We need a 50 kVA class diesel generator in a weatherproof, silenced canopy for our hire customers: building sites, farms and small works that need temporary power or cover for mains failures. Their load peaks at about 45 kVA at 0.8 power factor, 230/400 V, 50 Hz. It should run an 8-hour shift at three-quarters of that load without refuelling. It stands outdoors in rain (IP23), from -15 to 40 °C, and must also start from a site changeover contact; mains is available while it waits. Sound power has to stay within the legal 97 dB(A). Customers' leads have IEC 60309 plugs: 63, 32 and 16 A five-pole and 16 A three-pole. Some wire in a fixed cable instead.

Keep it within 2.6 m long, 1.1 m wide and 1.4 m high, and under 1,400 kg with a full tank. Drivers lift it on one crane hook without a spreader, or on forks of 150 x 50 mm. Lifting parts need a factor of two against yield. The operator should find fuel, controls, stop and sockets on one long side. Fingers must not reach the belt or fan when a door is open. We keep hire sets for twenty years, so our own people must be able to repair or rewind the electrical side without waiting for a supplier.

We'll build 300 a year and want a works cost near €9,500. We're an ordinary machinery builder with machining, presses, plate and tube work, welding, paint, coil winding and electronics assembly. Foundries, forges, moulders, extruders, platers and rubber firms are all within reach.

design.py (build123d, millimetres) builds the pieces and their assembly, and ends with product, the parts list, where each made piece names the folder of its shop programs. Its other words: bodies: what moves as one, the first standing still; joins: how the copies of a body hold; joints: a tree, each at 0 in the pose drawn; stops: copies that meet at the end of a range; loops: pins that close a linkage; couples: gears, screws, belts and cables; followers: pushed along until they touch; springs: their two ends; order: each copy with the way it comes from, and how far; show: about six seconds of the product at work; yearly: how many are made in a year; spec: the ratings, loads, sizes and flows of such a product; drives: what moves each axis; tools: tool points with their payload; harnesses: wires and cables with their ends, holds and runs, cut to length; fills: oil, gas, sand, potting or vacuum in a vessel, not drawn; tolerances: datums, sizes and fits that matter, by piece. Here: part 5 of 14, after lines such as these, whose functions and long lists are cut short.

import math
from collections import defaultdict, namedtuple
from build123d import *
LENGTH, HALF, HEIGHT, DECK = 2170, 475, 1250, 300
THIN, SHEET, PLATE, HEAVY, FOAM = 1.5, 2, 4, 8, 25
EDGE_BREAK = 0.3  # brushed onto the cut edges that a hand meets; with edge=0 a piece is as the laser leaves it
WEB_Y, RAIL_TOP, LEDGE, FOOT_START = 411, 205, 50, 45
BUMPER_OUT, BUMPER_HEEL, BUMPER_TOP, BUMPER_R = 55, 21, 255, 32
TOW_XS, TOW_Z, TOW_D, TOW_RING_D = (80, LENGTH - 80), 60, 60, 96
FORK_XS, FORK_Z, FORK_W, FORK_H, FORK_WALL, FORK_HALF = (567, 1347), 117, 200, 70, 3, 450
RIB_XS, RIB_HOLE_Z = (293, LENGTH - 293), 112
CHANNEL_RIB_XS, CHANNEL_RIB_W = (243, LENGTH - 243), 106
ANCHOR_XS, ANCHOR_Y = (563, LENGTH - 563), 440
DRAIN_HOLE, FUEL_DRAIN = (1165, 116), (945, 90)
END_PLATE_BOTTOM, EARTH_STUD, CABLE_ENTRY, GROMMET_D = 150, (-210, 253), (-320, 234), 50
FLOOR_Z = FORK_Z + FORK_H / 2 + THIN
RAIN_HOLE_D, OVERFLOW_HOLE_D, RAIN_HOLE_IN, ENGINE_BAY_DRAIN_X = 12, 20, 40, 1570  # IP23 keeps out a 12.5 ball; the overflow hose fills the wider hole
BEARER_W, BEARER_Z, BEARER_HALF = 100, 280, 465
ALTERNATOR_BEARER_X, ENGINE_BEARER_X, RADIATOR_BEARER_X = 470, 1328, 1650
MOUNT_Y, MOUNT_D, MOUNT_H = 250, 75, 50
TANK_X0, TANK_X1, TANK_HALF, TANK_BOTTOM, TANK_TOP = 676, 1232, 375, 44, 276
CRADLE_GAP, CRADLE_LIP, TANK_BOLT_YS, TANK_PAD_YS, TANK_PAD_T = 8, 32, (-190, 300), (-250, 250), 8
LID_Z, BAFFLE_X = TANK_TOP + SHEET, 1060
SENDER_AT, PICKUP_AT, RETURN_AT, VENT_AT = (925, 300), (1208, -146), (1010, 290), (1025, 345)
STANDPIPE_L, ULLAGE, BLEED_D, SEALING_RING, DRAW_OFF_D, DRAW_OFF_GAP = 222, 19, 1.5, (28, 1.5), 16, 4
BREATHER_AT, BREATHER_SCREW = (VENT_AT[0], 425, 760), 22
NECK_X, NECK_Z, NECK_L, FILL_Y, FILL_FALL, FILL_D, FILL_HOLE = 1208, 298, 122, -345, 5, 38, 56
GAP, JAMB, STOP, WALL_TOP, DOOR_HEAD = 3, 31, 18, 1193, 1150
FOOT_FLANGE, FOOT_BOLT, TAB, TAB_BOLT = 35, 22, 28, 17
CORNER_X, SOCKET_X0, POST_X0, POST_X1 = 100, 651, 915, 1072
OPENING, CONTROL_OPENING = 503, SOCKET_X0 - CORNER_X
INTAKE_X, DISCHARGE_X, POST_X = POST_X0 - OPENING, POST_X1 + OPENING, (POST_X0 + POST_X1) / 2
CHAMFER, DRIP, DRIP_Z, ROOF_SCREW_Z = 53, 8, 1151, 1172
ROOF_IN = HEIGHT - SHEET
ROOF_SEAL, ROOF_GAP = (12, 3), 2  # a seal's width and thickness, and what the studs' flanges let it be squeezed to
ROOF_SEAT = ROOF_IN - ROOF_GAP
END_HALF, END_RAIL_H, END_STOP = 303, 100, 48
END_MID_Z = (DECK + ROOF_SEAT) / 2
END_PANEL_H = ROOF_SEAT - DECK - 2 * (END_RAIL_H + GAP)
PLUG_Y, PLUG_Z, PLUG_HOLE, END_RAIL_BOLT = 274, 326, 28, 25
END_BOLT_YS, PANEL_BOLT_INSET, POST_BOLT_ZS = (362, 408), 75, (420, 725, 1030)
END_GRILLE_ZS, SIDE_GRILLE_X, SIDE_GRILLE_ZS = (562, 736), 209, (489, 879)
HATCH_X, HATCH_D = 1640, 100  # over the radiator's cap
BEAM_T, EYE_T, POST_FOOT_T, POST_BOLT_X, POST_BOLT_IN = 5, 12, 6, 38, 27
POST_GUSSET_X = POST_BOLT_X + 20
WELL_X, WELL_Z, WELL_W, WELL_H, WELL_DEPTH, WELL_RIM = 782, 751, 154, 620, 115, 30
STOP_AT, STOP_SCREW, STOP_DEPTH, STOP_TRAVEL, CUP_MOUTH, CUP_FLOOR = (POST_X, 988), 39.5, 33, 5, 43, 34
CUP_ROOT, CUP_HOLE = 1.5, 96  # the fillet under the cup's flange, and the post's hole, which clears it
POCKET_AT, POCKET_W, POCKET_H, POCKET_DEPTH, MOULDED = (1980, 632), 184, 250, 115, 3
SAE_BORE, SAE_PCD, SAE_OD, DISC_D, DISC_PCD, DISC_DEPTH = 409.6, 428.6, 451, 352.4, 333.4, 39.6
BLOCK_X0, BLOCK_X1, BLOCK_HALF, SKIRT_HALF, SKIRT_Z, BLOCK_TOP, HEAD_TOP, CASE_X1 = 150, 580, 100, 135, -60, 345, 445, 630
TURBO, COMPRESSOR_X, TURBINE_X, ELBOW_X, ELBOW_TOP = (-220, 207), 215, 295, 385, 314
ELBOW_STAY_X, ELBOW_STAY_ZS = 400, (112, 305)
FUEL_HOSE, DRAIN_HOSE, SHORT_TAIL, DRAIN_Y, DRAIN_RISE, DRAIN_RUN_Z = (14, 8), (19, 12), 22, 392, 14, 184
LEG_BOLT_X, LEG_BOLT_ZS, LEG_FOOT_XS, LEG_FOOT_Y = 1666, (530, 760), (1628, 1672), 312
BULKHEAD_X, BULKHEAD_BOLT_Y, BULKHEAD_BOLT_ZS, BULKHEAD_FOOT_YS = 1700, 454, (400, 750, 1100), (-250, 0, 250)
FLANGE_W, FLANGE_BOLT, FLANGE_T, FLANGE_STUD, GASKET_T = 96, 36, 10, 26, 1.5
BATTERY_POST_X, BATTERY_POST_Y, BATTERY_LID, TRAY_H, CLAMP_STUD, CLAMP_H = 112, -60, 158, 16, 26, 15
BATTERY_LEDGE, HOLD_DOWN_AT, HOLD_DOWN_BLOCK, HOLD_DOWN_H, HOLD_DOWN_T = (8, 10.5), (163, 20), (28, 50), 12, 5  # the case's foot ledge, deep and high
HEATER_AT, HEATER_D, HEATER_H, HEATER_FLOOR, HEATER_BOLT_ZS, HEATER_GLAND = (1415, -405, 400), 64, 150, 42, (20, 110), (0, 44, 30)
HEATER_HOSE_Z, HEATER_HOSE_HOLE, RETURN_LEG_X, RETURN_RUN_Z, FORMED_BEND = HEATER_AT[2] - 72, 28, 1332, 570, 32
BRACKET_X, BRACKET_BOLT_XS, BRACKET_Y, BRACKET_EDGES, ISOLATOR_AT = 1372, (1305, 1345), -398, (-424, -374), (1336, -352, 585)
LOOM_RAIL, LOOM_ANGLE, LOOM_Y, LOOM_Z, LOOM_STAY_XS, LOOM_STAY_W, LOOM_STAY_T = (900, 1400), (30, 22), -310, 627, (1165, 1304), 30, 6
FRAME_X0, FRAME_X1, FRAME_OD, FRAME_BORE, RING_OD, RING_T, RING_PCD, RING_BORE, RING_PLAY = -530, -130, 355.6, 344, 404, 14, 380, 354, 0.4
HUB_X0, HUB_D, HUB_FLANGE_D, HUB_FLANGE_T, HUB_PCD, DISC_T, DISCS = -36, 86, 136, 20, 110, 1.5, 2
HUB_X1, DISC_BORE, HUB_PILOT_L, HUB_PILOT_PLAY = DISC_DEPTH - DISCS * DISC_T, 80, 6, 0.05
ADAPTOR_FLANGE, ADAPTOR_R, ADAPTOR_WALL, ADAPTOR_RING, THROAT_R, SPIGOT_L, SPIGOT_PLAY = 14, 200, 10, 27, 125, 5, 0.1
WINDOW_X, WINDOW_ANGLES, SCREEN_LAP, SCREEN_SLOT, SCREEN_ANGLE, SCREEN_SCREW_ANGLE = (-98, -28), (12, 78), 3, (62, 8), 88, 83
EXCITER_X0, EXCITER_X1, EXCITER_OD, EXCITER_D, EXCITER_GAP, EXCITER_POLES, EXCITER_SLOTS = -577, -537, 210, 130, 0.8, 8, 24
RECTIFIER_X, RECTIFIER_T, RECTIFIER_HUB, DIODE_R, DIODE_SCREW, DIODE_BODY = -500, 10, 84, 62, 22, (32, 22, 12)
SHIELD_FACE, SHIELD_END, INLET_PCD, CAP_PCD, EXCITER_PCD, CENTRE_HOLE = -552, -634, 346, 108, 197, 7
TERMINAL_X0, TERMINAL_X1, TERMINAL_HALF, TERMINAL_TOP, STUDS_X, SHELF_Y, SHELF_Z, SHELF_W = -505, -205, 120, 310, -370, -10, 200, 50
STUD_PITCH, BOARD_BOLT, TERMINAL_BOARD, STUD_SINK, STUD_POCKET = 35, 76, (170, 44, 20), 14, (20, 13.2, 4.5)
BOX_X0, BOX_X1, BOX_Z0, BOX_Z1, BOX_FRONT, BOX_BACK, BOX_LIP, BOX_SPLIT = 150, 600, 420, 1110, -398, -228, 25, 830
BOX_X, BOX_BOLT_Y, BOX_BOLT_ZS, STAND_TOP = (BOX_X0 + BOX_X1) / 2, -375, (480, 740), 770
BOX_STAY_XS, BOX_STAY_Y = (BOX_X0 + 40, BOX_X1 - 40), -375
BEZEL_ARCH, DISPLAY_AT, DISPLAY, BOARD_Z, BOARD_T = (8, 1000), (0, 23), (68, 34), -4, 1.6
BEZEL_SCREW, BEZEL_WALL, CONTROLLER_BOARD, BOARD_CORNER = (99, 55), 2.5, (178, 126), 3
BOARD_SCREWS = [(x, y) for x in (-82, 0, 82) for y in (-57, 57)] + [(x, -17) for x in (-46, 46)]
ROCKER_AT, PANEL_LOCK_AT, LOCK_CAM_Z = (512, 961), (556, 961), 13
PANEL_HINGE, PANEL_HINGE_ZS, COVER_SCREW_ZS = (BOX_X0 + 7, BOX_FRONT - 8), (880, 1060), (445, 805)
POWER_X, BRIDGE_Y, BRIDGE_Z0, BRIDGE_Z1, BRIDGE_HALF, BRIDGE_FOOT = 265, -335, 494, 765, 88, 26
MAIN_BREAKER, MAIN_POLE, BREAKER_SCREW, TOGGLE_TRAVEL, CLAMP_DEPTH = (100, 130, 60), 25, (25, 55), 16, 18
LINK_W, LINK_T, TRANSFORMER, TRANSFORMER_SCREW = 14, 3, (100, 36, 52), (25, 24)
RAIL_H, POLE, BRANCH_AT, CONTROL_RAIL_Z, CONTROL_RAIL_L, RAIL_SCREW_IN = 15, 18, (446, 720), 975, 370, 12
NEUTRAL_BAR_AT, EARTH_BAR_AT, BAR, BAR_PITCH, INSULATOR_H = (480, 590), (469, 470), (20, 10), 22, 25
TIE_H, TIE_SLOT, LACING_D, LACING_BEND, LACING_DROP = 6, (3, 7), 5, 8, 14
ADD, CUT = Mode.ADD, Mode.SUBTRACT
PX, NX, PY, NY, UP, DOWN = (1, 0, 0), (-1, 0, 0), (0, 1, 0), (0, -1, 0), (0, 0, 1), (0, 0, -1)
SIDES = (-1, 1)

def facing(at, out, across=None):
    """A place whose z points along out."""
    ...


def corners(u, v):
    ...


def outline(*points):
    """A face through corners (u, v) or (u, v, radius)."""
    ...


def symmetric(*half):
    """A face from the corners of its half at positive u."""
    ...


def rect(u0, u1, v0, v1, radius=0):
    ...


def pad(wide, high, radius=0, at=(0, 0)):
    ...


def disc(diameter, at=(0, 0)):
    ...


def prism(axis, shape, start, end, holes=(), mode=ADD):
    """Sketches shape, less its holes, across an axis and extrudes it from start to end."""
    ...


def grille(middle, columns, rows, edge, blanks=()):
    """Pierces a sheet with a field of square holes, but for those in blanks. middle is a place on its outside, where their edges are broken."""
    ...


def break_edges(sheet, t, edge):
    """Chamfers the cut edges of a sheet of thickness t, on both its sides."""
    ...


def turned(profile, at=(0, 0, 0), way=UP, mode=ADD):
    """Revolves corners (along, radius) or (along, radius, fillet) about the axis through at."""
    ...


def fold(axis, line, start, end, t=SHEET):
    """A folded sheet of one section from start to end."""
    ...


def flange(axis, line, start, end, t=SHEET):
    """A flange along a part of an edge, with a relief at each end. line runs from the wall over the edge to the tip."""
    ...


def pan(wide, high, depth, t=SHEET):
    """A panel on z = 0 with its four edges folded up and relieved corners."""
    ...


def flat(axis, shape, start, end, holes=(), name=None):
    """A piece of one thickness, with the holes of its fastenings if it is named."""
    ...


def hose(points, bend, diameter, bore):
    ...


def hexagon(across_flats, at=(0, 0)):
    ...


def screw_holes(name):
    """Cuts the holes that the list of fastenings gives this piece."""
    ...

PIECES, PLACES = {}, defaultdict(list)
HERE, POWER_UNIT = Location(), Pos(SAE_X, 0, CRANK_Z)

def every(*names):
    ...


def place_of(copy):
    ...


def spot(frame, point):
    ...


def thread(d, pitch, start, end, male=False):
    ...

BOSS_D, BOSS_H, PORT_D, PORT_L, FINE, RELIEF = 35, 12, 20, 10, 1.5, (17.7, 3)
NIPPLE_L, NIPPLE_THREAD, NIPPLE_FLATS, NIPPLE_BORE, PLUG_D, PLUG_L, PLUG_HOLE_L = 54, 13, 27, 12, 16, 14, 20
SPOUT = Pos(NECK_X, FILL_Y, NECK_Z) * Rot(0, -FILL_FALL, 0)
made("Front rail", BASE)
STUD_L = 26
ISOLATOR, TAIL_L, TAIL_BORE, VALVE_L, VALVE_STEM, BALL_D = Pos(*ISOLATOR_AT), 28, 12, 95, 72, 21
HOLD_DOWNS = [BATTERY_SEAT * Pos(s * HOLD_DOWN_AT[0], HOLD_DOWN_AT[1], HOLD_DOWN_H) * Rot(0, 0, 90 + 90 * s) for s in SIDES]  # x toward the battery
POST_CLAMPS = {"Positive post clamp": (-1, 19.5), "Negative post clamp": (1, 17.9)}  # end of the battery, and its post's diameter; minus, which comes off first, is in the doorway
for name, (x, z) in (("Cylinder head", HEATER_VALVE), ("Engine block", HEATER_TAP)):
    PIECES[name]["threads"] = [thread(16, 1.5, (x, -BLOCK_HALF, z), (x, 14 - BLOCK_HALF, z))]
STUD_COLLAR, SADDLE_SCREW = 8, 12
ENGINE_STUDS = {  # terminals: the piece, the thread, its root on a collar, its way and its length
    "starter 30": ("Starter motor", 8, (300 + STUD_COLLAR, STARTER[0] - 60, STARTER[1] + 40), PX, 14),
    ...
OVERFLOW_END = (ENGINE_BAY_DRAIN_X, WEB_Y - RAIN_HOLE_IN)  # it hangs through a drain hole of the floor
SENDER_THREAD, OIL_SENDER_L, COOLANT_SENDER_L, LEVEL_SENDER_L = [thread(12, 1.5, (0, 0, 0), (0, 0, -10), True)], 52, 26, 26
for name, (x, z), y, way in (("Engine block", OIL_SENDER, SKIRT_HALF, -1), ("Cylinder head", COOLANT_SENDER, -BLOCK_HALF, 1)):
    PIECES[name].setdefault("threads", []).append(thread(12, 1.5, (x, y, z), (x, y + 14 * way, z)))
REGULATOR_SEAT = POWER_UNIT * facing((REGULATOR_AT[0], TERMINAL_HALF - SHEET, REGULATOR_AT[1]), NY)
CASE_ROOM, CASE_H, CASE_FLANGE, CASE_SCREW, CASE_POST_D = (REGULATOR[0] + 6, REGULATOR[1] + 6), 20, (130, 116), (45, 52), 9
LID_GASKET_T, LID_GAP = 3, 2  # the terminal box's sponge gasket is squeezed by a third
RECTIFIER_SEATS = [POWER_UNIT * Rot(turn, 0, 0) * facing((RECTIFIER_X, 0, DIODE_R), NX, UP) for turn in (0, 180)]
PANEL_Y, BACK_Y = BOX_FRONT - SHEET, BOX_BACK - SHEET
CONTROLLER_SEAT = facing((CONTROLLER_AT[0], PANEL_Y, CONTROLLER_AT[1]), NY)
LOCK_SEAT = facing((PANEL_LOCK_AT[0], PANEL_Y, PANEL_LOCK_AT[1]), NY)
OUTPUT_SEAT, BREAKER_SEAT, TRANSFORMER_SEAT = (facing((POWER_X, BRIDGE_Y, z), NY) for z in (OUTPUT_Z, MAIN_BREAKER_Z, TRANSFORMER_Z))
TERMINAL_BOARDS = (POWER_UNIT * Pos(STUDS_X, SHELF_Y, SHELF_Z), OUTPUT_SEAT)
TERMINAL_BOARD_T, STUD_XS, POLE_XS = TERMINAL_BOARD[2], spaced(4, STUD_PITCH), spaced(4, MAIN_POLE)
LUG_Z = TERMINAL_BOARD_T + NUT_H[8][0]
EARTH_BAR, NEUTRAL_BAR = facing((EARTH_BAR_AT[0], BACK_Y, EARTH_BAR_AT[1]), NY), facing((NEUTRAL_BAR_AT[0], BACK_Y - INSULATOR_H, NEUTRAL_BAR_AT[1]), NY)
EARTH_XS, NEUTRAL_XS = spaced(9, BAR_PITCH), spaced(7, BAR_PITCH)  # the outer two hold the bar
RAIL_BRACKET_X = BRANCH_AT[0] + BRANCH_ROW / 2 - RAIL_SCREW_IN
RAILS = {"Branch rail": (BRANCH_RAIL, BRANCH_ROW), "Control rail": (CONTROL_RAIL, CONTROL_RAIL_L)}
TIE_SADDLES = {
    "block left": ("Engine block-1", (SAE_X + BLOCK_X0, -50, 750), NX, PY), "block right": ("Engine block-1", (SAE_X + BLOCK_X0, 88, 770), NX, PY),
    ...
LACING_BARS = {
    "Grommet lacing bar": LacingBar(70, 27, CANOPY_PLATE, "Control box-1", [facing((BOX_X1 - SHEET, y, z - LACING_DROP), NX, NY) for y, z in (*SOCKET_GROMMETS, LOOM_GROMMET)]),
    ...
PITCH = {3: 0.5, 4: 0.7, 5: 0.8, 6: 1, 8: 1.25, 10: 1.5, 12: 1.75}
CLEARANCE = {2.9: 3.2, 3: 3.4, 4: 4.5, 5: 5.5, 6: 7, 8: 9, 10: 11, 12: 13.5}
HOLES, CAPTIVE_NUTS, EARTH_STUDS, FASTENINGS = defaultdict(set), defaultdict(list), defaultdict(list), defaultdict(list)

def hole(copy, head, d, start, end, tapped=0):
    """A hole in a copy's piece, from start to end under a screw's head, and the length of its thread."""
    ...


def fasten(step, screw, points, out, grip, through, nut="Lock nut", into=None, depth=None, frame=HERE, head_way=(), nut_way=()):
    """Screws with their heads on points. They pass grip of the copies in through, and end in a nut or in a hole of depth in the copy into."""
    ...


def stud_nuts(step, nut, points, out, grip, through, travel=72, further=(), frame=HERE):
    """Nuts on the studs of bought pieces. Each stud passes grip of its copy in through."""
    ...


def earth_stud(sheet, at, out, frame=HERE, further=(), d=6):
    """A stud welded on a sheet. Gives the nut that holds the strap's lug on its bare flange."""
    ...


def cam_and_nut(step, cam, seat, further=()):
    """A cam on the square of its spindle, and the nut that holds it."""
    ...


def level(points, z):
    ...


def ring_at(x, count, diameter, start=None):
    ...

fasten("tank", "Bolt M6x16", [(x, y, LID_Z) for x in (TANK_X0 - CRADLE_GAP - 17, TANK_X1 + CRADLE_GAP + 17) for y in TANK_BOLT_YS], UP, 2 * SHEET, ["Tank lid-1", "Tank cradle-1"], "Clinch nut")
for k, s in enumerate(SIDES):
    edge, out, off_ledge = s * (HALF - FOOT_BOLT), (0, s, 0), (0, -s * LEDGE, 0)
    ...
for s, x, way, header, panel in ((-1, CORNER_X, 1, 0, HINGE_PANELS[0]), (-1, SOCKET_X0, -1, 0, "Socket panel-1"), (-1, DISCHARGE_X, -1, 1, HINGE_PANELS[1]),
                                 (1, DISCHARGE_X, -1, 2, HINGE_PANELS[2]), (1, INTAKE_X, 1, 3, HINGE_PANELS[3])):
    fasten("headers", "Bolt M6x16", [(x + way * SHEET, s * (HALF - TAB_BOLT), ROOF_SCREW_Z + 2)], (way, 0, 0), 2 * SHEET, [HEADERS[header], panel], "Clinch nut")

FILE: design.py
for y, z, out, seat in zip((-SKIRT_HALF - PLATE, TURBO[0] + FLANGE_W / 2 + PLATE), ELBOW_STAY_ZS, (NY, PY), ("Engine block-1", "Exhaust elbow-1")):
    fasten("elbow stay", "Serrated bolt M8x16", [(ELBOW_STAY_X, y, z)], out, PLATE, ["Elbow stay-1"], into=seat, frame=POWER_UNIT)
for k, seat in enumerate(HOLD_DOWNS):
    fasten("battery", "Serrated bolt M8x16", [(0, 0, HOLD_DOWN_T)], UP, HOLD_DOWN_T, [f"Battery hold-down-{k + 1}"], into=f"Hold-down block-{k + 1}", depth=HOLD_DOWN_H, frame=seat,
           head_way=[(0, 0, 50), (0, -250, 0)])
POST_NUTS = [stud_nuts("posts", "Terminal nut M8", [(CLAMP_STUD, 0, CLAMP_H)], UP, 0, [], 15, frame=PLACES[name][0])[0] for name in POST_CLAMPS]
fasten("heater bracket", "Bolt M8x20", [(x, BRACKET_Y, BEARER_Z + PLATE) for x in BRACKET_BOLT_XS], UP, 2 * PLATE, ["Heater bracket-1", "Cross bearer-2"], "Weld nut",
       head_way=[(0, 0, 30), (0, -12, 0)])
fasten("heater", "Bolt M6x16", [(BRACKET_X - PLATE, HEATER_AT[1], HEATER_AT[2] + z) for z in HEATER_BOLT_ZS], NX, PLATE, ["Heater bracket-1"], into="Coolant heater-1")
fasten("heater", "Pan screw M4x16", [(0, s * 27, 5) for s in SIDES], UP, 5 + PLATE, ["Battery isolator-1", "Heater bracket-1"], frame=ISOLATOR)
for k, x in enumerate(LOOM_STAY_XS):
    fasten("loom stays", "Bolt M8x20", [(x, -SKIRT_HALF - LOOM_STAY_T, LOOM_Z + 24)], NY, LOOM_STAY_T, [f"Loom stay-{k + 1}"], into="Engine block-1")
    fasten("loom rail", "Button screw M6x16", [(x, LOOM_Y + 16, LOOM_Z + SHEET)], UP, SHEET + LOOM_STAY_T, ["Loom rail-1", f"Loom stay-{k + 1}"])
fasten("feed fuse", "Pan screw M4x12", [(0, 0, -SHEET)], DOWN, SHEET, ["Loom rail-1"], into="Feed fuse holder-1", frame=place_of("Feed fuse holder-1"))
for saddle, (copy, *_) in zip(every("Tie saddle"), TIE_SADDLES.values()):
    fasten("saddles", "Button screw M5x12", [(0, SADDLE_SCREW, SHEET)], UP, SHEET, [saddle], into=copy, frame=place_of(saddle))
(ENGINE_EARTH,) = fasten("engine earths", "Terminal screw M8x16", [(446, -SKIRT_HALF, -35)], NY, 0, [], into="Engine block-1", depth=17, frame=POWER_UNIT)
(BEARER_EARTH,) = fasten("bearer earth", "Terminal screw M8x16", [(ENGINE_BEARER_X + LEG_FOOT_XS[0] - RADIATOR_BEARER_X, -LEG_FOOT_Y, BEARER_Z)], UP, PLATE, ["Cross bearer-2"], "Weld nut")
TERMINAL_NUTS = {}
for name, (piece, d, root, way, long) in ENGINE_STUDS.items():
    PIECES[piece].setdefault("threads", []).append(thread(d, PITCH[d], root, spot(facing(root, way), (0, 0, long)), True))
    (TERMINAL_NUTS[name],) = stud_nuts(piece, f"Terminal nut M{d}", [root], way, 0, [], long + 1, frame=PLACES[piece][0])

# ---- Alternator
fasten("adaptor", "Cap screw M10x35", ring_at(FRAME_X1 - RING_T, 8, RING_PCD), NX, RING_T, ["Adaptor ring-1"], into="Adaptor-1", depth=22, frame=POWER_UNIT)
fasten("end shield", "Cap screw M10x35", ring_at(SHIELD_FACE, 8, RING_PCD), NX, FRAME_X0 - SHIELD_FACE, ["End shield-1"], into="Shield ring-1", depth=RING_T, frame=POWER_UNIT)
fasten("housing", "Cap screw M10x35", ring_at(-ADAPTOR_FLANGE, 12, SAE_PCD), NX, ADAPTOR_FLANGE, ["Adaptor-1"], into="Flywheel housing-1", depth=24, frame=POWER_UNIT)
fasten("hub", "Bolt M12x30", ring_at(DISC_DEPTH + PLATE, 6, HUB_PCD), PX, PLATE + DISCS * DISC_T, every("Disc clamp ring", "Coupling disc"), into="Coupling hub-1", depth=20, frame=POWER_UNIT)
for x, y, z in ring_at(HUB_X1, 8, DISC_PCD):  # each goes in through an air window of the adaptor; a long 8 mm bit passes over the fan into its socket
    fasten("flywheel", "Cap screw M10x20", [(x, y, z)], NX, DISCS * DISC_T, every("Coupling disc"), into="Crankshaft-1", frame=POWER_UNIT)
    FASTENINGS["flywheel"][-1] = {"put": FASTENINGS["flywheel"][-1]["put"], "path": [(sum(WINDOW_X) / 2 - x, 0, 0), (0, y / 2, z / 2)]}
for k, s in enumerate(SIDES):
    for angle in (-SCREEN_SCREW_ANGLE, 0, SCREEN_SCREW_ANGLE):
        fasten("outlet screens", "Button screw M5x12", [(sum(WINDOW_X) / 2, ADAPTOR_R + THIN, 0)], PY, THIN, [f"Outlet screen-{k + 1}"], into="Adaptor-1", depth=11.5,
               frame=PLACES["Outlet screen"][k] * Rot(angle, 0, 0))
fasten("exciter", "Cap screw M5x50", ring_at(EXCITER_X1, 4, EXCITER_PCD), PX, EXCITER_X1 - EXCITER_X0, every("Exciter stator core")[-1:], into="End shield-1", frame=POWER_UNIT)
fasten("inlet screen", "Button screw M5x12", ring_at(SHIELD_FACE - THIN, 6, INLET_PCD, 0), NX, THIN, ["Inlet screen-1"], into="End shield-1", frame=POWER_UNIT)
fasten("bearing cap", "Bolt M6x16", ring_at(SHIELD_END - PLATE, 4, CAP_PCD), NX, PLATE, ["Bearing cap-1"], into="End shield-1", frame=POWER_UNIT)
for copy, seat in zip(every("Rotating rectifier", "Balance weight"), RECTIFIER_SEATS):
    fasten("rectifier", "Pan screw M4x12", [(s * DIODE_SCREW, 0, PLATE) for s in SIDES], UP, PLATE, [copy], into="Rectifier carrier-1", depth=RECTIFIER_T, frame=seat)
fasten("carrier", "Set screw M5x16", [(RECTIFIER_X + RECTIFIER_T / 2, RECTIFIER_HUB / 2 - 1, 0)], PY, -1, [], into="Rectifier carrier-1", depth=18, frame=POWER_UNIT)  # holds it when hot

fasten("regulator", "Pan screw M4x12", level(corners(*CASE_SCREW), -SHEET), DOWN, 2 * SHEET, ["Terminal box back-1", "Regulator case-1"], frame=REGULATOR_SEAT, nut_way=[(0, -45, 0), (0, 0, 130)])
for s, wall in zip(SIDES, ("Terminal box front-1", "Terminal box back-1")):
    fasten("terminal lid", "Button screw M5x12", [(x, s * (TERMINAL_HALF - 13), TERMINAL_TOP + LID_GAP + SHEET) for x in (TERMINAL_X0 + 20, TERMINAL_X1 - 20)], UP,
           2 * SHEET + LID_GAP, ["Terminal box lid-1", "Terminal box gasket-1", wall], "Clinch nut", frame=POWER_UNIT)
STUD_NUTS = []
for k, (board, link) in enumerate(zip(TERMINAL_BOARDS, (0, LINK_T))):
    fasten(f"studs {k}", "Bolt M8x35", [(x, 0, STUD_SINK) for x in STUD_XS], DOWN, TERMINAL_BOARD_T - STUD_SINK, [f"Terminal board-{k + 1}"], "Nut", frame=board)
    STUD_NUTS.append(stud_nuts(f"lugs {k}", "Terminal nut M8", [(x, 0, LUG_Z + link) for x in STUD_XS], UP, link, [], 24, frame=board))
BOARD_BOLTS = [(s * BOARD_BOLT, 0, TERMINAL_BOARD_T) for s in SIDES]
fasten("terminal board 0", "Bolt M6x30", BOARD_BOLTS, UP, TERMINAL_BOARD_T, ["Terminal board-1"], into="Terminal shelf-1", depth=HEAVY, frame=TERMINAL_BOARDS[0])
fasten("terminal board 1", "Bolt M6x30", BOARD_BOLTS, UP, TERMINAL_BOARD_T + SHEET, ["Terminal board-2", "Breaker bridge-1"], "Clinch nut", frame=OUTPUT_SEAT)
FRAME_EARTHS = fasten("frame earth", "Terminal screw M8x16", [(x, SHELF_Y, SHELF_Z) for x in (-272, -235)], UP, 0, [], into="Terminal shelf-1", depth=HEAVY, frame=POWER_UNIT)

# ---- Control box
for s, x, stand in ((-1, BOX_X0, "Box stand-1"), (1, BOX_X1, "Box stand-2")):
    fasten("control box", "Serrated bolt M8x16", [(x + s * PLATE, BOX_BOLT_Y, z) for z in BOX_BOLT_ZS], (s, 0, 0), PLATE + SHEET, [stand, "Control box-1"], "Weld nut",
           nut_way=[(-s * BOX_LIP, 0, 0), (0, -80, 0)])
    fasten("breaker cover", "Button screw M5x12", [(x - s * 14, PANEL_Y, z) for z in COVER_SCREW_ZS], NY, 2 * SHEET, ["Breaker cover-1", "Control box-1"], "Clinch nut", nut_way=[(-s * BOX_LIP, 0, 0)])
    fasten("bridge", "Pan screw M6x12", [(POWER_X + s * (BRIDGE_HALF - 15), BOX_BACK, z) for z in (BRIDGE_Z0 + 20, BRIDGE_Z1 - 20)], PY, 2 * SHEET, ["Control box-1", "Breaker bridge-1"], "Clinch nut")
    for (name, (seat, long)), under in zip(RAILS.items(), ("Breaker bridge-1" if s < 0 else "Rail bracket-1", "Control box-1")):
        fasten("rails", "Button screw M5x12", [(s * (long / 2 - RAIL_SCREW_IN), 0, THIN - RAIL_H)], UP, THIN + SHEET, [f"{name}-1", under], "Clinch nut", frame=seat)
for stay, x in zip(every("Control box stay"), BOX_STAY_XS):
    fasten("box stays", "Serrated bolt M8x16", [(x, BOX_STAY_Y, BOX_Z1 + SHEET + PLATE)], UP, PLATE + SHEET, [stay, "Control box top-1"], "Weld nut")
fasten("bridge", "Pan screw M6x12", [(RAIL_BRACKET_X, BOX_BACK, BRANCH_AT[1] + s * 12) for s in SIDES], PY, 2 * SHEET, ["Control box-1", "Rail bracket-1"], "Clinch nut")
fasten("main breaker", "Pan screw M4x16", [(s * BREAKER_SCREW[0], s * BREAKER_SCREW[1], 10) for s in SIDES], UP, 10 + SHEET, ["Main breaker-1", "Breaker bridge-1"], "Clinch nut", frame=BREAKER_SEAT)
fasten("main breaker", "Pan screw M4x12", [(s * TRANSFORMER_SCREW[0], TRANSFORMER_SCREW[1], PLATE) for s in SIDES], UP, PLATE + SHEET, ["Current transformer-1", "Breaker bridge-1"], "Clinch nut",
       frame=TRANSFORMER_SEAT)
fasten("bars", "Bolt M6x16", [(s * EARTH_XS[-1], 0, BAR[1]) for s in SIDES], UP, BAR[1] + SHEET, ["Earth bar-1", "Control box-1"], "Clinch nut", frame=EARTH_BAR)
for insulator in every("Standoff insulator"):
    fasten("insulators", "Pan screw M6x12", [(0, 0, -INSULATOR_H - SHEET)], DOWN, SHEET, ["Control box-1"], into=insulator, depth=11, frame=place_of(insulator))
    fasten("bars", "Bolt M6x16", [(0, 0, BAR[1])], UP, BAR[1], ["Neutral bar-1"], into=insulator, depth=8, frame=place_of(insulator))
EARTH_SCREWS, NEUTRAL_SCREWS = (fasten("bars", "Terminal screw M6x16", [(x, 0, BAR[1]) for x in xs[1:-1]], UP, 0, [], into=bar, depth=BAR[1], frame=place_of(bar))
                                for bar, xs in (("Earth bar-1", EARTH_XS), ("Neutral bar-1", NEUTRAL_XS)))
for copy in EARTH_SCREWS:  # they take the bar's whole thickness, and their tips pass the wall behind it
    hole("Control box-1", place_of(copy), CLEARANCE[8], BAR[1] - 0.5, BAR[1] + SHEET + 0.5)
LOAD_EARTH, *EARTH_SCREWS = EARTH_SCREWS  # the first, nearest the gland, is kept for the earth wire of a fixed cable
fasten("panel earth", "Button screw M5x12", [(200, PANEL_Y, 850)], NY, SHEET, ["Control panel-1"])
PAST_LIP = [(BOX_LIP + 5, 0, 0), (0, -200, 0)]
fasten("box earth", "Button screw M5x12", [(BOX_X0, -330, 790)], NX, SHEET, ["Control box-1"], nut_way=PAST_LIP)
COVER_EARTHS = [earth_stud("Breaker cover-1", (540, BOX_FRONT, 450), PY), earth_stud("Control box floor-1", (545, -325, BOX_Z0), UP, further=[(0, -120, 0)])]
cam_and_nut("panel cam", "Panel lock cam-1", LOCK_SEAT * facing((0, 0, -LOCK_CAM_Z), DOWN), [(0, 5, 0), (-30, 0, 0), (0, 0, -155), (0, -80, 0)])
fasten("controller board", "Tapping screw 2.9x9.5", level(BOARD_SCREWS, BOARD_Z), DOWN, BOARD_T, ["Controller board-1"], into="Controller bezel-1", depth=10.5, frame=CONTROLLER_SEAT)
fasten("controller", "Tapping screw 2.9x13", level(corners(*BEZEL_SCREW), -SHEET - MOULDED), DOWN, SHEET + MOULDED, ["Controller back-1", "Control panel-1"], into="Controller bezel-1",
       depth=8.5, frame=CONTROLLER_SEAT)
for row in LACING_BARS.values():  # their ends are plug-welded in holes
    for foot in [at * Pos(s * row.wide / 2, 0, 0) for at in row.places for s in SIDES]:
        hole(row.wall, foot, LACING_D + 0.2, -0.5, SHEET + 0.5)


# ======================================================================================================================
# Base
# ======================================================================================================================
CRADLE_X0, CRADLE_X1 = TANK_X0 - CRADLE_GAP, TANK_X1 + CRADLE_GAP


def rail(s, edge):
    """Web and outward foot of the rail on side s. The web's noses fill the bumpers."""
    nose, heel, relief = BUMPER_OUT - PLATE, BUMPER_HEEL + PLATE * math.sqrt(2), 2.5 * PLATE
    with BuildPart() as piece:
        fold("X", [(s * HALF, 0), (s * WEB_Y, 0), (s * WEB_Y, RAIL_TOP)], FOOT_START, LENGTH - FOOT_START, -s * PLATE)
        tip = [(FOOT_START, RAIL_TOP), (-nose, RAIL_TOP), (-nose, heel + nose, PLATE), (heel - relief, relief), (FOOT_START, relief)]
        prism("Y", [outline(*tip), outline(*[(LENGTH - p[0], *p[1:]) for p in tip])], s * WEB_Y, s * (WEB_Y + PLATE))
        holes = [disc(TOW_D, (x, TOW_Z)) for x in TOW_XS] + [pad(FORK_W + 2, FORK_H + 1, 2 * PLATE, (x, FORK_Z - 0.5)) for x in FORK_XS]  # the tubes bear upward
        holes += [disc(32, DRAIN_HOLE)] + [disc(34, FUEL_DRAIN)] * (s > 0)
        prism("Y", holes, s * WEB_Y, s * (WEB_Y + PLATE), mode=CUT)
        prism("Z", [pad(30, 14, 7, (x, s * ANCHOR_Y)) for x in ANCHOR_XS], 0, PLATE, mode=CUT)
        break_edges(piece, PLATE, edge)
    return piece.part


def make_front_rail(edge=EDGE_BREAK):
    return rail(-1, edge)


def make_rear_rail(edge=EDGE_BREAK):
    return rail(1, edge)


def tray_side(s, name):
    with BuildPart() as piece:
        fold("X", [(s * (HALF - LEDGE), DECK), (s * HALF, DECK), (s * HALF, RAIL_TOP), (s * WEB_Y, RAIL_TOP)], PLATE, LENGTH - PLATE, -s * PLATE)
        screw_holes(name)
    return piece.part


def make_front_tray_side():
    return tray_side(-1, "Front tray side")


def make_rear_tray_side():
    return tray_side(1, "Rear tray side")


def end_plate(edge):
    with BuildPart() as piece:
        prism("X", symmetric((WEB_Y, END_PLATE_BOTTOM), (WEB_Y, RAIL_TOP), (HALF, RAIL_TOP, PLATE), (HALF, DECK, PLATE)), 0, PLATE)
        break_edges(piece, PLATE, edge)
    return piece.part


def make_intake_end_plate(edge=EDGE_BREAK):
    with BuildPart() as piece:
        add(end_plate(edge))
        prism("X", disc(GROMMET_D, CABLE_ENTRY), 0, PLATE, mode=CUT)
        screw_holes("Intake end plate")
    return piece.part


def make_radiator_end_plate(edge=EDGE_BREAK):
    return end_plate(edge)


def make_end_ledge():
    return flat("Z", rect(PLATE, LEDGE, LEDGE - HALF, HALF - LEDGE), DECK - PLATE, DECK, name="End ledge")


def make_bumper():
    half = (HALF - WEB_Y) / 2
    with BuildPart() as piece:
        fold("Y", [(0, BUMPER_TOP), (-BUMPER_OUT, BUMPER_TOP, BUMPER_R), (-BUMPER_OUT, BUMPER_HEEL + BUMPER_OUT), (BUMPER_HEEL, 0), (FOOT_START, 0)], -half, half, PLATE)
    return piece.part


def make_tow_ring():
    return flat("Z", disc(TOW_RING_D), 0, PLATE, [disc(TOW_D)])


def make_fork_tube():
    with BuildPart() as piece:
        prism("Y", pad(FORK_W, FORK_H, 2 * PLATE), -FORK_HALF, FORK_HALF, [pad(FORK_W - 2 * FORK_WALL, FORK_H - 2 * FORK_WALL, 2 * PLATE - FORK_WALL)])
        break_edges(piece, FORK_WALL, EDGE_BREAK)
    return piece.part


def make_plate_rib():
    web, clip, notch, reach = HALF - WEB_Y - PLATE, 6, 22, 40
    shape = outline((2, PLATE), (web - clip, PLATE), (web, PLATE + clip), (web, RIB_HOLE_Z - notch), (web - reach, RIB_HOLE_Z - notch, notch),
                    (web - reach, RIB_HOLE_Z + notch, notch), (web, RIB_HOLE_Z + notch), (web, RAIL_TOP), (2, RAIL_TOP))
    return flat("X", shape, -PLATE / 2, PLATE / 2)


def make_channel_rib():
    web, half, clip, wide, middle = HALF - WEB_Y - PLATE, CHANNEL_RIB_W / 2, 6, 52, (PLATE + RAIL_TOP) / 2
    with BuildPart() as piece:
        fold("Z", [(half, -web), (half, 0), (-half, 0), (-half, -web)], PLATE, RAIL_TOP, PLATE)
        prism("Y", [pad(wide, 74, wide / 2, (0, z)) for z in (PLATE, middle, RAIL_TOP)], -PLATE, 0, mode=CUT)
        prism("X", outline((-web, PLATE), (clip - web, PLATE), (-web, PLATE + clip)), -half, half, mode=CUT)
    return piece.part


def make_tray_gusset():
    """Carries the lifting post's pull into the rail"""
    low, high, clip = RAIL_TOP + PLATE, DECK - PLATE, 6
    shape = outline((PLATE + clip, low), (HALF - WEB_Y - PLATE, low), (LEDGE, high), (PLATE + clip, high), (PLATE, high - clip), (PLATE, low + clip))
    return flat("X", shape, -PLATE / 2, PLATE / 2)


def post_backing_plate(name=None):
    """Lies under the ledge, tapped for the post's bolts, and leads their pull into both gussets"""
    half = POST_GUSSET_X - PLATE / 2
    return flat("Z", rect(-half, half, 2 * PLATE, LEDGE), DECK - PLATE - EYE_T, DECK - PLATE, name=name)


def make_post_backing_plate():
    return post_backing_plate("Post backing plate")


def make_tray_stop_plate():
    """Shuts the hollow of the tray side under the bulkhead"""
    low, high, web = RAIL_TOP + PLATE, DECK - PLATE, HALF - WEB_Y
    return flat("X", outline((PLATE, low, PLATE), (web, low), (web, DECK), (LEDGE + 1, DECK), (LEDGE + 1, high), (PLATE, high, PLATE)), -PLATE / 2, PLATE / 2)


def make_cross_bearer():
    half, low = BEARER_W / 2, RAIL_TOP + PLATE - BEARER_Z
    with BuildPart() as piece:
        fold("Y", [(half, low), (half, 0), (-half, 0), (-half, low)], -BEARER_HALF, BEARER_HALF, PLATE)
        screw_holes("Cross bearer")
    return piece.part


def make_cross_plate():
    with BuildPart() as piece:
        fold("Y", [(45, DECK), (0, DECK), (0, FLOOR_Z)], -WEB_Y, WEB_Y, PLATE)
        screw_holes("Cross plate")
    return piece.part


def make_tank_cradle(edge=EDGE_BREAK):
    """Its floor drains at the corners and between the pads, and air passes under the tank."""
    low = TANK_BOTTOM - TANK_PAD_T - SHEET
    drains = rain_holes(CRADLE_X0 + RAIN_HOLE_IN, CRADLE_X1 - RAIN_HOLE_IN) + [disc(RAIN_HOLE_D, ((TANK_X0 + TANK_X1) / 2, 0))]
    with BuildPart() as piece:
        fold("Y", [(CRADLE_X0 - CRADLE_LIP, TANK_TOP - SHEET), (CRADLE_X0, TANK_TOP - SHEET), (CRADLE_X0, low), (CRADLE_X1, low),
                   (CRADLE_X1, TANK_TOP - SHEET), (CRADLE_X1 + CRADLE_LIP, TANK_TOP - SHEET)], -WEB_Y, WEB_Y)
        prism("X", pad(70, 30, 15, (-WEB_Y, DRAIN_RUN_Z)), CRADLE_X1 - SHEET, CRADLE_X1, mode=CUT)
        prism("Z", drains, low, low + SHEET, mode=CUT)
        break_edges(piece, SHEET, edge)
        screw_holes("Tank cradle")
    return piece.part


def rain_holes(*xs):
    """Let out wash water, and the rain that comes in by the grilles."""
    places = [(x, s * (WEB_Y - RAIN_HOLE_IN)) for x in xs for s in SIDES]
    return [disc(OVERFLOW_HOLE_D if at == OVERFLOW_END else RAIN_HOLE_D, at) for at in places]


def base_floor(x0, x1, drain_xs, edge):
    with BuildPart() as piece:
        prism("Z", rect(x0, x1, -WEB_Y, WEB_Y), FLOOR_Z - THIN, FLOOR_Z, rain_holes(*drain_xs))
        break_edges(piece, THIN, edge)
    return piece.part


def make_intake_floor(edge=EDGE_BREAK):
    return base_floor(PLATE, CRADLE_X0, [RAIN_HOLE_IN], edge)


def make_radiator_floor(edge=EDGE_BREAK):
    return base_floor(CRADLE_X1, LENGTH - PLATE, [ENGINE_BAY_DRAIN_X, BULKHEAD_X + RAIN_HOLE_IN, LENGTH - RAIN_HOLE_IN], edge)


def sill(opening):
    half = opening / 2 - STOP - 1
    with BuildPart() as piece:
        fold("X", [(JAMB, DECK + STOP + SHEET), (JAMB, DECK), (LEDGE, DECK)], -half, half)
    return piece.part


def make_control_door_sill():
    return sill(CONTROL_OPENING)


def make_door_sill():
    return sill(OPENING)


def make_box_stand():
    with BuildPart() as piece:
        fold("Z", [(0, 55), (0, 0), (-36, 0)], FLOOR_Z, STAND_TOP, -PLATE)
        screw_holes("Box stand")
    return piece.part


def grommet(d, t, wall=4, blind=False):
    """For a hole of diameter d in sheet of thickness t."""
    r = d / 2
    bore = 0 if blind else r - wall - 0.5
    with BuildPart() as piece:
        turned([(2, r - wall), (2, r + 3, 1.5), (0, r + 3), (0, r), (-t, r), (-t, r + 2), (-t - 3, r - 1), (-t - 3, bore), (-t - 2, bore), (-t - 2, r - wall)])
    return piece.part


def make_cable_entry_grommet():
    return grommet(GROMMET_D, PLATE, blind=True)


def make_grommet():
    return grommet(GROMMET_D, SHEET)


def make_coolant_hatch():
    return grommet(HATCH_D, SHEET, blind=True)


def make_filler_hose_grommet():
    return grommet(FILL_HOLE, SHEET)


def make_heater_hose_grommet():
    return grommet(HEATER_HOSE_HOLE, PLATE, THIN)


def make_vibration_mount():
    r, plate = MOUNT_D / 2, 4
    with BuildPart() as piece:
        turned([(0, 0), (0, r), (plate, r), (MOUNT_H / 2, r - 5, 40), (MOUNT_H - plate, r), (MOUNT_H, r), (MOUNT_H, 0)])
        prism("Z", disc(12), -STUD_L, MOUNT_H + STUD_L)
    return piece.part


# ---- Fuel tank
def make_tank_shell():
    with BuildPart() as piece:
        fold("Y", [(TANK_X0, TANK_TOP), (TANK_X0, TANK_BOTTOM), (TANK_X1, TANK_BOTTOM), (TANK_X1, TANK_TOP)], SHEET - TANK_HALF, TANK_HALF - SHEET)
    return piece.part


def tank_side():
    return outline((TANK_X0, TANK_TOP), (TANK_X0, TANK_BOTTOM, 2 * SHEET), (TANK_X1, TANK_BOTTOM, 2 * SHEET), (TANK_X1, TANK_TOP))


def make_tank_front_side():
    return flat("Y", tank_side(), -TANK_HALF, SHEET - TANK_HALF)


def make_tank_rear_side():
    return flat("Y", tank_side(), TANK_HALF - SHEET, TANK_HALF, [disc(NIPPLE_BORE, FUEL_DRAIN)])


def make_tank_baffle():
    """Stands between pickup and return, and carries the lid under the battery; its clipped corners pass fuel and air."""
    half, low, clip, air = TANK_HALF - SHEET, TANK_BOTTOM + SHEET, 40, 35
    return flat("X", symmetric((half - clip, low), (half, low + clip), (half, TANK_TOP - air), (half - air, TANK_TOP)), 0, SHEET)


def make_tank_lid():
    ports = [disc(22, at) for at in (SENDER_AT, PICKUP_AT, RETURN_AT, VENT_AT)] + [disc(FILL_D + RING_PLAY, (NECK_X, FILL_Y))]
    return flat("Z", rect(CRADLE_X0 - CRADLE_LIP, CRADLE_X1 + CRADLE_LIP, -TANK_HALF - 4, TANK_HALF + 4, 5), TANK_TOP, LID_Z, ports, "Tank lid")


NECK_MITRE = (90 - FILL_FALL) / 2


def make_tank_neck():
    """With the spout, a low mitred elbow that the battery passes over. It dips as deep as the vent, so fuel shuts both and traps the air above."""
    with BuildPart() as piece:
        prism("Z", disc(FILL_D, (NECK_X, FILL_Y)), TANK_TOP - ULLAGE, NECK_Z + FILL_D, [disc(FILL_D - 2 * SHEET, (NECK_X, FILL_Y))])
        split(bisect_by=Plane(Pos(SPOUT.position) * Rot(0, NECK_MITRE, 0)), keep=Keep.BOTTOM)
    return piece.part


def make_tank_neck_spout():
    with BuildPart() as piece:
        prism("X", disc(FILL_D), -FILL_D, NECK_L, [disc(FILL_D - 2 * SHEET)])
        split(bisect_by=Plane(Rot(0, 90 - NECK_MITRE, 0)), keep=Keep.TOP)
    return piece.part


DRAW_OFF_Y, DRAW_OFF_BEND = TANK_HALF - 75, 1.5 * DRAW_OFF_D
DRAW_OFF_WAY = [(FUEL_DRAIN[0], y, z) for y, z in ((TANK_HALF - SHEET, FUEL_DRAIN[1]), (DRAW_OFF_Y, FUEL_DRAIN[1]), (DRAW_OFF_Y, TANK_BOTTOM + SHEET + DRAW_OFF_GAP))]


def make_tank_draw_off_pipe():
    """Leads the drain down to the floor, 20 under the pickup: the head of fuel drives water and sludge out first."""
    return hose(DRAW_OFF_WAY, DRAW_OFF_BEND, DRAW_OFF_D, NIPPLE_BORE)


def make_sealing_ring():
    return flat("Z", disc(SEALING_RING[0]), 0, SEALING_RING[1], [disc(PORT_D + 0.7)])


BOSS_SIDE = [(BOSS_H, BOSS_D / 2 - 1), (BOSS_H - 1, BOSS_D / 2), (0, BOSS_D / 2)]


def make_tank_boss():
    with BuildPart() as piece:
        turned([(BOSS_H, PORT_D / 2), *BOSS_SIDE, (0, PORT_D / 2)])
    return piece.part


def make_tank_pad():
    return flat("Z", pad(500, 60), -TANK_PAD_T, 0)


NIPPLE_SPIGOT = [(-NIPPLE_THREAD, PORT_D / 2 - 1.2), (1.2 - NIPPLE_THREAD, PORT_D / 2), (0, PORT_D / 2)]


def make_drain_nipple():
    """Leads from the tank out through the rail."""
    with BuildPart() as piece:
        turned([(-NIPPLE_THREAD, 0), *NIPPLE_SPIGOT, (0, 0)])
        prism("Z", hexagon(NIPPLE_FLATS), 0, NIPPLE_L)
        prism("Z", disc(PORT_D), -RELIEF[1], 0, [disc(RELIEF[0])], CUT)
        prism("Z", disc(NIPPLE_BORE), -NIPPLE_THREAD, NIPPLE_L, mode=CUT)
        prism("Z", disc(PLUG_D - FINE), NIPPLE_L - PLUG_HOLE_L, NIPPLE_L, mode=CUT)
        prism("Z", disc(PLUG_D), NIPPLE_L - PLUG_L, NIPPLE_L, mode=CUT)
    return piece.part


def make_drain_plug():
    with BuildPart() as piece:
        prism("Z", disc(16), -10, 0)
        prism("Z", hexagon(8), -5, 0, mode=CUT)
    return piece.part


def tank_fitting():
    prism("Z", disc(20), -10, 0)
    prism("Z", hexagon(27), 0, 10)


def make_fuel_level_sender():
    with BuildPart() as piece:
        tank_fitting()
        prism("Z", pad(17, 16, 4), 10, LEVEL_SENDER_L)
        turned([(16, 0), (16, 12, 2), (0, 12), (0, 4), (-120, 4), (-120, 9), (-160, 9), (-160, 4), (-215, 4), (-215, 0)])
    return piece.part


def make_fuel_standpipe():
    with BuildPart() as piece:
        tank_fitting()
        prism("Z", disc(FUEL_HOSE[1]), -STANDPIPE_L, 10 + SHORT_TAIL)
        prism("Z", disc(6), -STANDPIPE_L, 10 + SHORT_TAIL, mode=CUT)
    return piece.part


def make_vent_standpipe():
    """Fuel covers its mouth at 87 litres and trips the nozzle. The air above leaves by the bleed hole as the fuel swells."""
    under_lid = -SEALING_RING[1] - BOSS_H - SHEET
    with BuildPart() as piece:
        tank_fitting()
        prism("Z", disc(DRAIN_HOSE[1]), under_lid - ULLAGE, 10 + SHORT_TAIL)
        prism("Z", disc(DRAIN_HOSE[1] - 2), under_lid - ULLAGE, 10 + SHORT_TAIL, mode=CUT)
        prism("X", disc(BLEED_D, (0, under_lid)), 0, PORT_D / 2, mode=CUT)
    return piece.part


def make_tank_breather():
    """Its ports stand 170 above the filler's mouth."""
    r = DRAIN_HOSE[1] / 2
    with BuildPart() as piece:
        turned([(-PLATE - SHORT_TAIL, 0), (-PLATE - SHORT_TAIL, r), (0, r), (0, 9), (24, 9), (24, 15), (38, 15, 4), (38, 0)])
        prism("Z", rect(-12, BREATHER_SCREW + 8, -12, 12, 6), 0, SHEET)
        prism("Z", disc(2 * r - 2), -PLATE - SHORT_TAIL, 22, mode=CUT)
        prism("Y", disc(8, (0, 17)), -9, 9, mode=CUT)
        screw_holes("Tank breather")
    return piece.part


def make_breather_bracket():
    return flat("Z", rect(-16, BREATHER_SCREW + 12, -16, HALF - SHEET - BREATHER_AT[1], 3), -PLATE, 0, [disc(DRAIN_HOSE[1] + 1)], "Breather bracket")


# ======================================================================================================================
# Canopy
# ======================================================================================================================
ROOF_BREAK = CHAMFER - SHEET * (2 - math.sqrt(2))  # the chamfer on the roof's inside
SEAT_HALF, GABLE_EDGE = HALF - ROOF_BREAK - ROOF_GAP * (math.sqrt(2) - 1), HALF - 2.5 * SHEET


def on_slope(y):
    """A point of the seals' seat under the roof's chamfer."""
    return y, ROOF_SEAT + SEAT_HALF - y


def corner_panel(end, s, wide):
    """A side panel of that width, folded round the corner into the end wall, with a jamb and a stop at both edges."""
    way = 1 - 2 * end
    t, corner_room, jamb_room = -s * way * SHEET, 55, 42

    def x(u):
        return end * LENGTH + way * u

    opening = [(x(JAMB), s * (END_HALF - END_STOP)), (x(JAMB), s * END_HALF), (x(0), s * END_HALF)]
    fold("Z", opening + [(x(0), s * HALF), (x(wide), s * HALF), (x(wide), s * (HALF - JAMB)), (x(wide + STOP), s * (HALF - JAMB))], DECK, WALL_TOP, t)
    fold("Z", opening + [(x(0), s * (END_HALF + 20))], WALL_TOP, ROOF_SEAT, t)
    gable = [(END_HALF + 20, WALL_TOP), (GABLE_EDGE, WALL_TOP), on_slope(GABLE_EDGE), (SEAT_HALF, ROOF_SEAT, 2 * SHEET), (END_HALF + 20, ROOF_SEAT)]
    prism("X", outline(*[(s * p[0], *p[1:]) for p in gable]), x(0), x(SHEET))
    flange("Y", [(x(0), DECK + 20), (x(0), DECK), (x(FOOT_FLANGE), DECK)], *sorted((s * (END_HALF + jamb_room), s * (HALF - corner_room))), way * SHEET)
    if wide > 2 * PANEL_BOLT_INSET:
        flange("X", [(s * HALF, DECK + 20), (s * HALF, DECK), (s * (HALF - FOOT_FLANGE), DECK)], *sorted((x(corner_room), x(wide - jamb_room))), -s * SHEET)


def make_corner_post(edge=EDGE_BREAK):
    with BuildPart() as piece:
        corner_panel(0, -1, CORNER_X)
        break_edges(piece, SHEET, edge)
        screw_holes("Corner post")
    return piece.part

def make_intake_panel(edge=EDGE_BREAK):
    with BuildPart() as piece:
        corner_panel(0, 1, INTAKE_X)
        break_edges(piece, SHEET, edge)
        screw_holes("Intake panel")
        for z in SIDE_GRILLE_ZS:
            grille(facing((SIDE_GRILLE_X, HALF, z), PY), 10, 6, edge)
    return piece.part


def pocket_cutout(margin=0):
    return pad(POCKET_W - 28 + 2 * margin, POCKET_H - 40 + 2 * margin, 12, POCKET_AT)


def make_filler_panel(edge=EDGE_BREAK):
    with BuildPart() as piece:
        corner_panel(1, -1, LENGTH - DISCHARGE_X)
        prism("Y", pocket_cutout(), -HALF, SHEET - HALF, mode=CUT)
        break_edges(piece, SHEET, edge)
        screw_holes("Filler panel")
    return piece.part


def make_discharge_panel(edge=EDGE_BREAK):
    with BuildPart() as piece:
        corner_panel(1, 1, LENGTH - DISCHARGE_X)
        break_edges(piece, SHEET, edge)
        screw_holes("Discharge panel")
    return piece.part


def make_socket_panel(edge=EDGE_BREAK):
    with BuildPart() as piece:
        fold("Z", [(SOCKET_X0 - STOP, JAMB - HALF), (SOCKET_X0, JAMB - HALF), (SOCKET_X0, -HALF), (POST_X0, -HALF), (POST_X0, TAB - HALF)], DECK, WALL_TOP)
        flange("X", [(-HALF, DECK + 20), (-HALF, DECK), (FOOT_FLANGE - HALF, DECK)], SOCKET_X0 + 42, POST_X0 - 42)
        prism("Y", pad(WELL_W + 10, WELL_H + 10, 2, (WELL_X, WELL_Z)), -HALF, SHEET - HALF, mode=CUT)
        break_edges(piece, SHEET, edge)
        screw_holes("Socket panel")
    return piece.part


# ---- Lifting frame
POST_HALF = (POST_X1 - POST_X0) / 2


def post():
    fold("Z", [(-POST_HALF - STOP, JAMB), (-POST_HALF, JAMB), (-POST_HALF, 0), (POST_HALF, 0), (POST_HALF, JAMB), (POST_HALF + STOP, JAMB)], DECK, DOOR_HEAD - BEAM_T)


def make_centre_post(edge=EDGE_BREAK):
    with BuildPart() as piece:
        post()
        break_edges(piece, SHEET, edge)
    return piece.part


def make_stop_button_post(edge=EDGE_BREAK):
    with BuildPart() as piece:
        post()
        prism("Y", disc(CUP_HOLE, (0, STOP_AT[1])), 0, SHEET, mode=CUT)
        break_edges(piece, SHEET, edge)
        screw_holes("Stop button post")
    return piece.part


def make_post_foot():
    return flat("Z", rect(SHEET - POST_HALF, POST_HALF - SHEET, SHEET, LEDGE - 2, 3), DECK, DECK + POST_FOOT_T, name="Post foot")


def make_lifting_beam(edge=EDGE_BREAK):
    """The trough between the roofs; its walls are their gables."""
    low = DOOR_HEAD - BEAM_T
    with BuildPart() as piece:
        fold("Y", [(-POST_HALF, ROOF_SEAT), (-POST_HALF, low), (POST_HALF, low), (POST_HALF, ROOF_SEAT)], -HALF, HALF, BEAM_T)
        prism("X", symmetric((HALF, low), (*on_slope(HALF), SHEET), (SEAT_HALF, ROOF_SEAT, 2 * SHEET)), -POST_HALF, POST_HALF, mode=Mode.INTERSECT)
        break_edges(piece, BEAM_T, edge)
        screw_holes("Lifting beam")
    return piece.part


def make_lifting_eye():
    """Stands across the trough, below the roof line"""
    half, high, clip = POST_HALF - BEAM_T, ROOF_IN - DOOR_HEAD - 2, 10
    return flat("Y", symmetric((half - clip, 0), (half, clip), (half, high - 15), (30, high, 20)), -EYE_T / 2, EYE_T / 2, [disc(44, (0, 46))])


def header(opening, name):
    half = opening / 2
    with BuildPart() as piece:
        fold("X", [(0, WALL_TOP), (0, DOOR_HEAD), (JAMB - 2.5 * SHEET, DOOR_HEAD)], 2.25 * SHEET - half, half - 2.25 * SHEET)
        fold("X", [(10, DOOR_HEAD), (JAMB, DOOR_HEAD), (JAMB, DOOR_HEAD - STOP)], STOP + 1 - half, half - STOP - 1)
        fold("Z", [(-half, TAB), (-half, 0), (half, 0), (half, TAB)], DOOR_HEAD + 2.25 * SHEET, WALL_TOP)
        screw_holes(name)
    return piece.part


def make_control_door_header():
    return header(CONTROL_OPENING, "Control door header")


def make_door_header():
    return header(OPENING, "Door header")


# ---- End walls
def make_end_rail(edge=EDGE_BREAK):
    with BuildPart() as piece:
        add(pan(2 * END_HALF, END_RAIL_H, TAB))
        break_edges(piece, SHEET, edge)
        screw_holes("End rail")
    return piece.part


def end_panel(edge):
    with BuildPart() as piece:
        add(pan(2 * (END_HALF - GAP), END_PANEL_H, JAMB))
        break_edges(piece, SHEET, edge)
        prism("Z", [disc(PLUG_HOLE, at) for at in corners(PLUG_Y, PLUG_Z)], 0, SHEET, mode=CUT)
    return piece.part


def make_intake_end_panel(edge=EDGE_BREAK):
    with BuildPart() as piece:
        add(end_panel(edge))
        for z in END_GRILLE_ZS:
            grille(facing((0, z - END_MID_Z, 0), DOWN), 14, 5, edge)
    return piece.part


def make_radiator_end_panel(edge=EDGE_BREAK):
    return end_panel(edge)


def make_end_panel_lug():
    return flat("Z", pad(2 * (END_HALF - GAP - SHEET - PLUG_Y), 50), -SHEET, 0, name="End panel lug")


def make_blanking_plug():
    r = PLUG_HOLE / 2
    with BuildPart() as piece:
        turned([(3, 0), (3, 10, 20), (0.8, 18), (0, 18), (0, r), (-SHEET, r), (-SHEET, r + 0.5), (-7, r - 0.5), (-7, r - 1.3), (1, r - 1.3), (1, 0)])
    return piece.part


# ---- Roofs
def roof(x0, x1):
    """Sloped edges, skirts over the walls and a drip lip at each."""
    side = [(HALF + SHEET + DRIP, DRIP_Z), (HALF + SHEET, DRIP_Z + DRIP), (HALF + SHEET, HEIGHT - CHAMFER), (HALF + SHEET - CHAMFER, HEIGHT)]
    fold("X", side + [(-y, z) for y, z in reversed(side)], x0, x1)
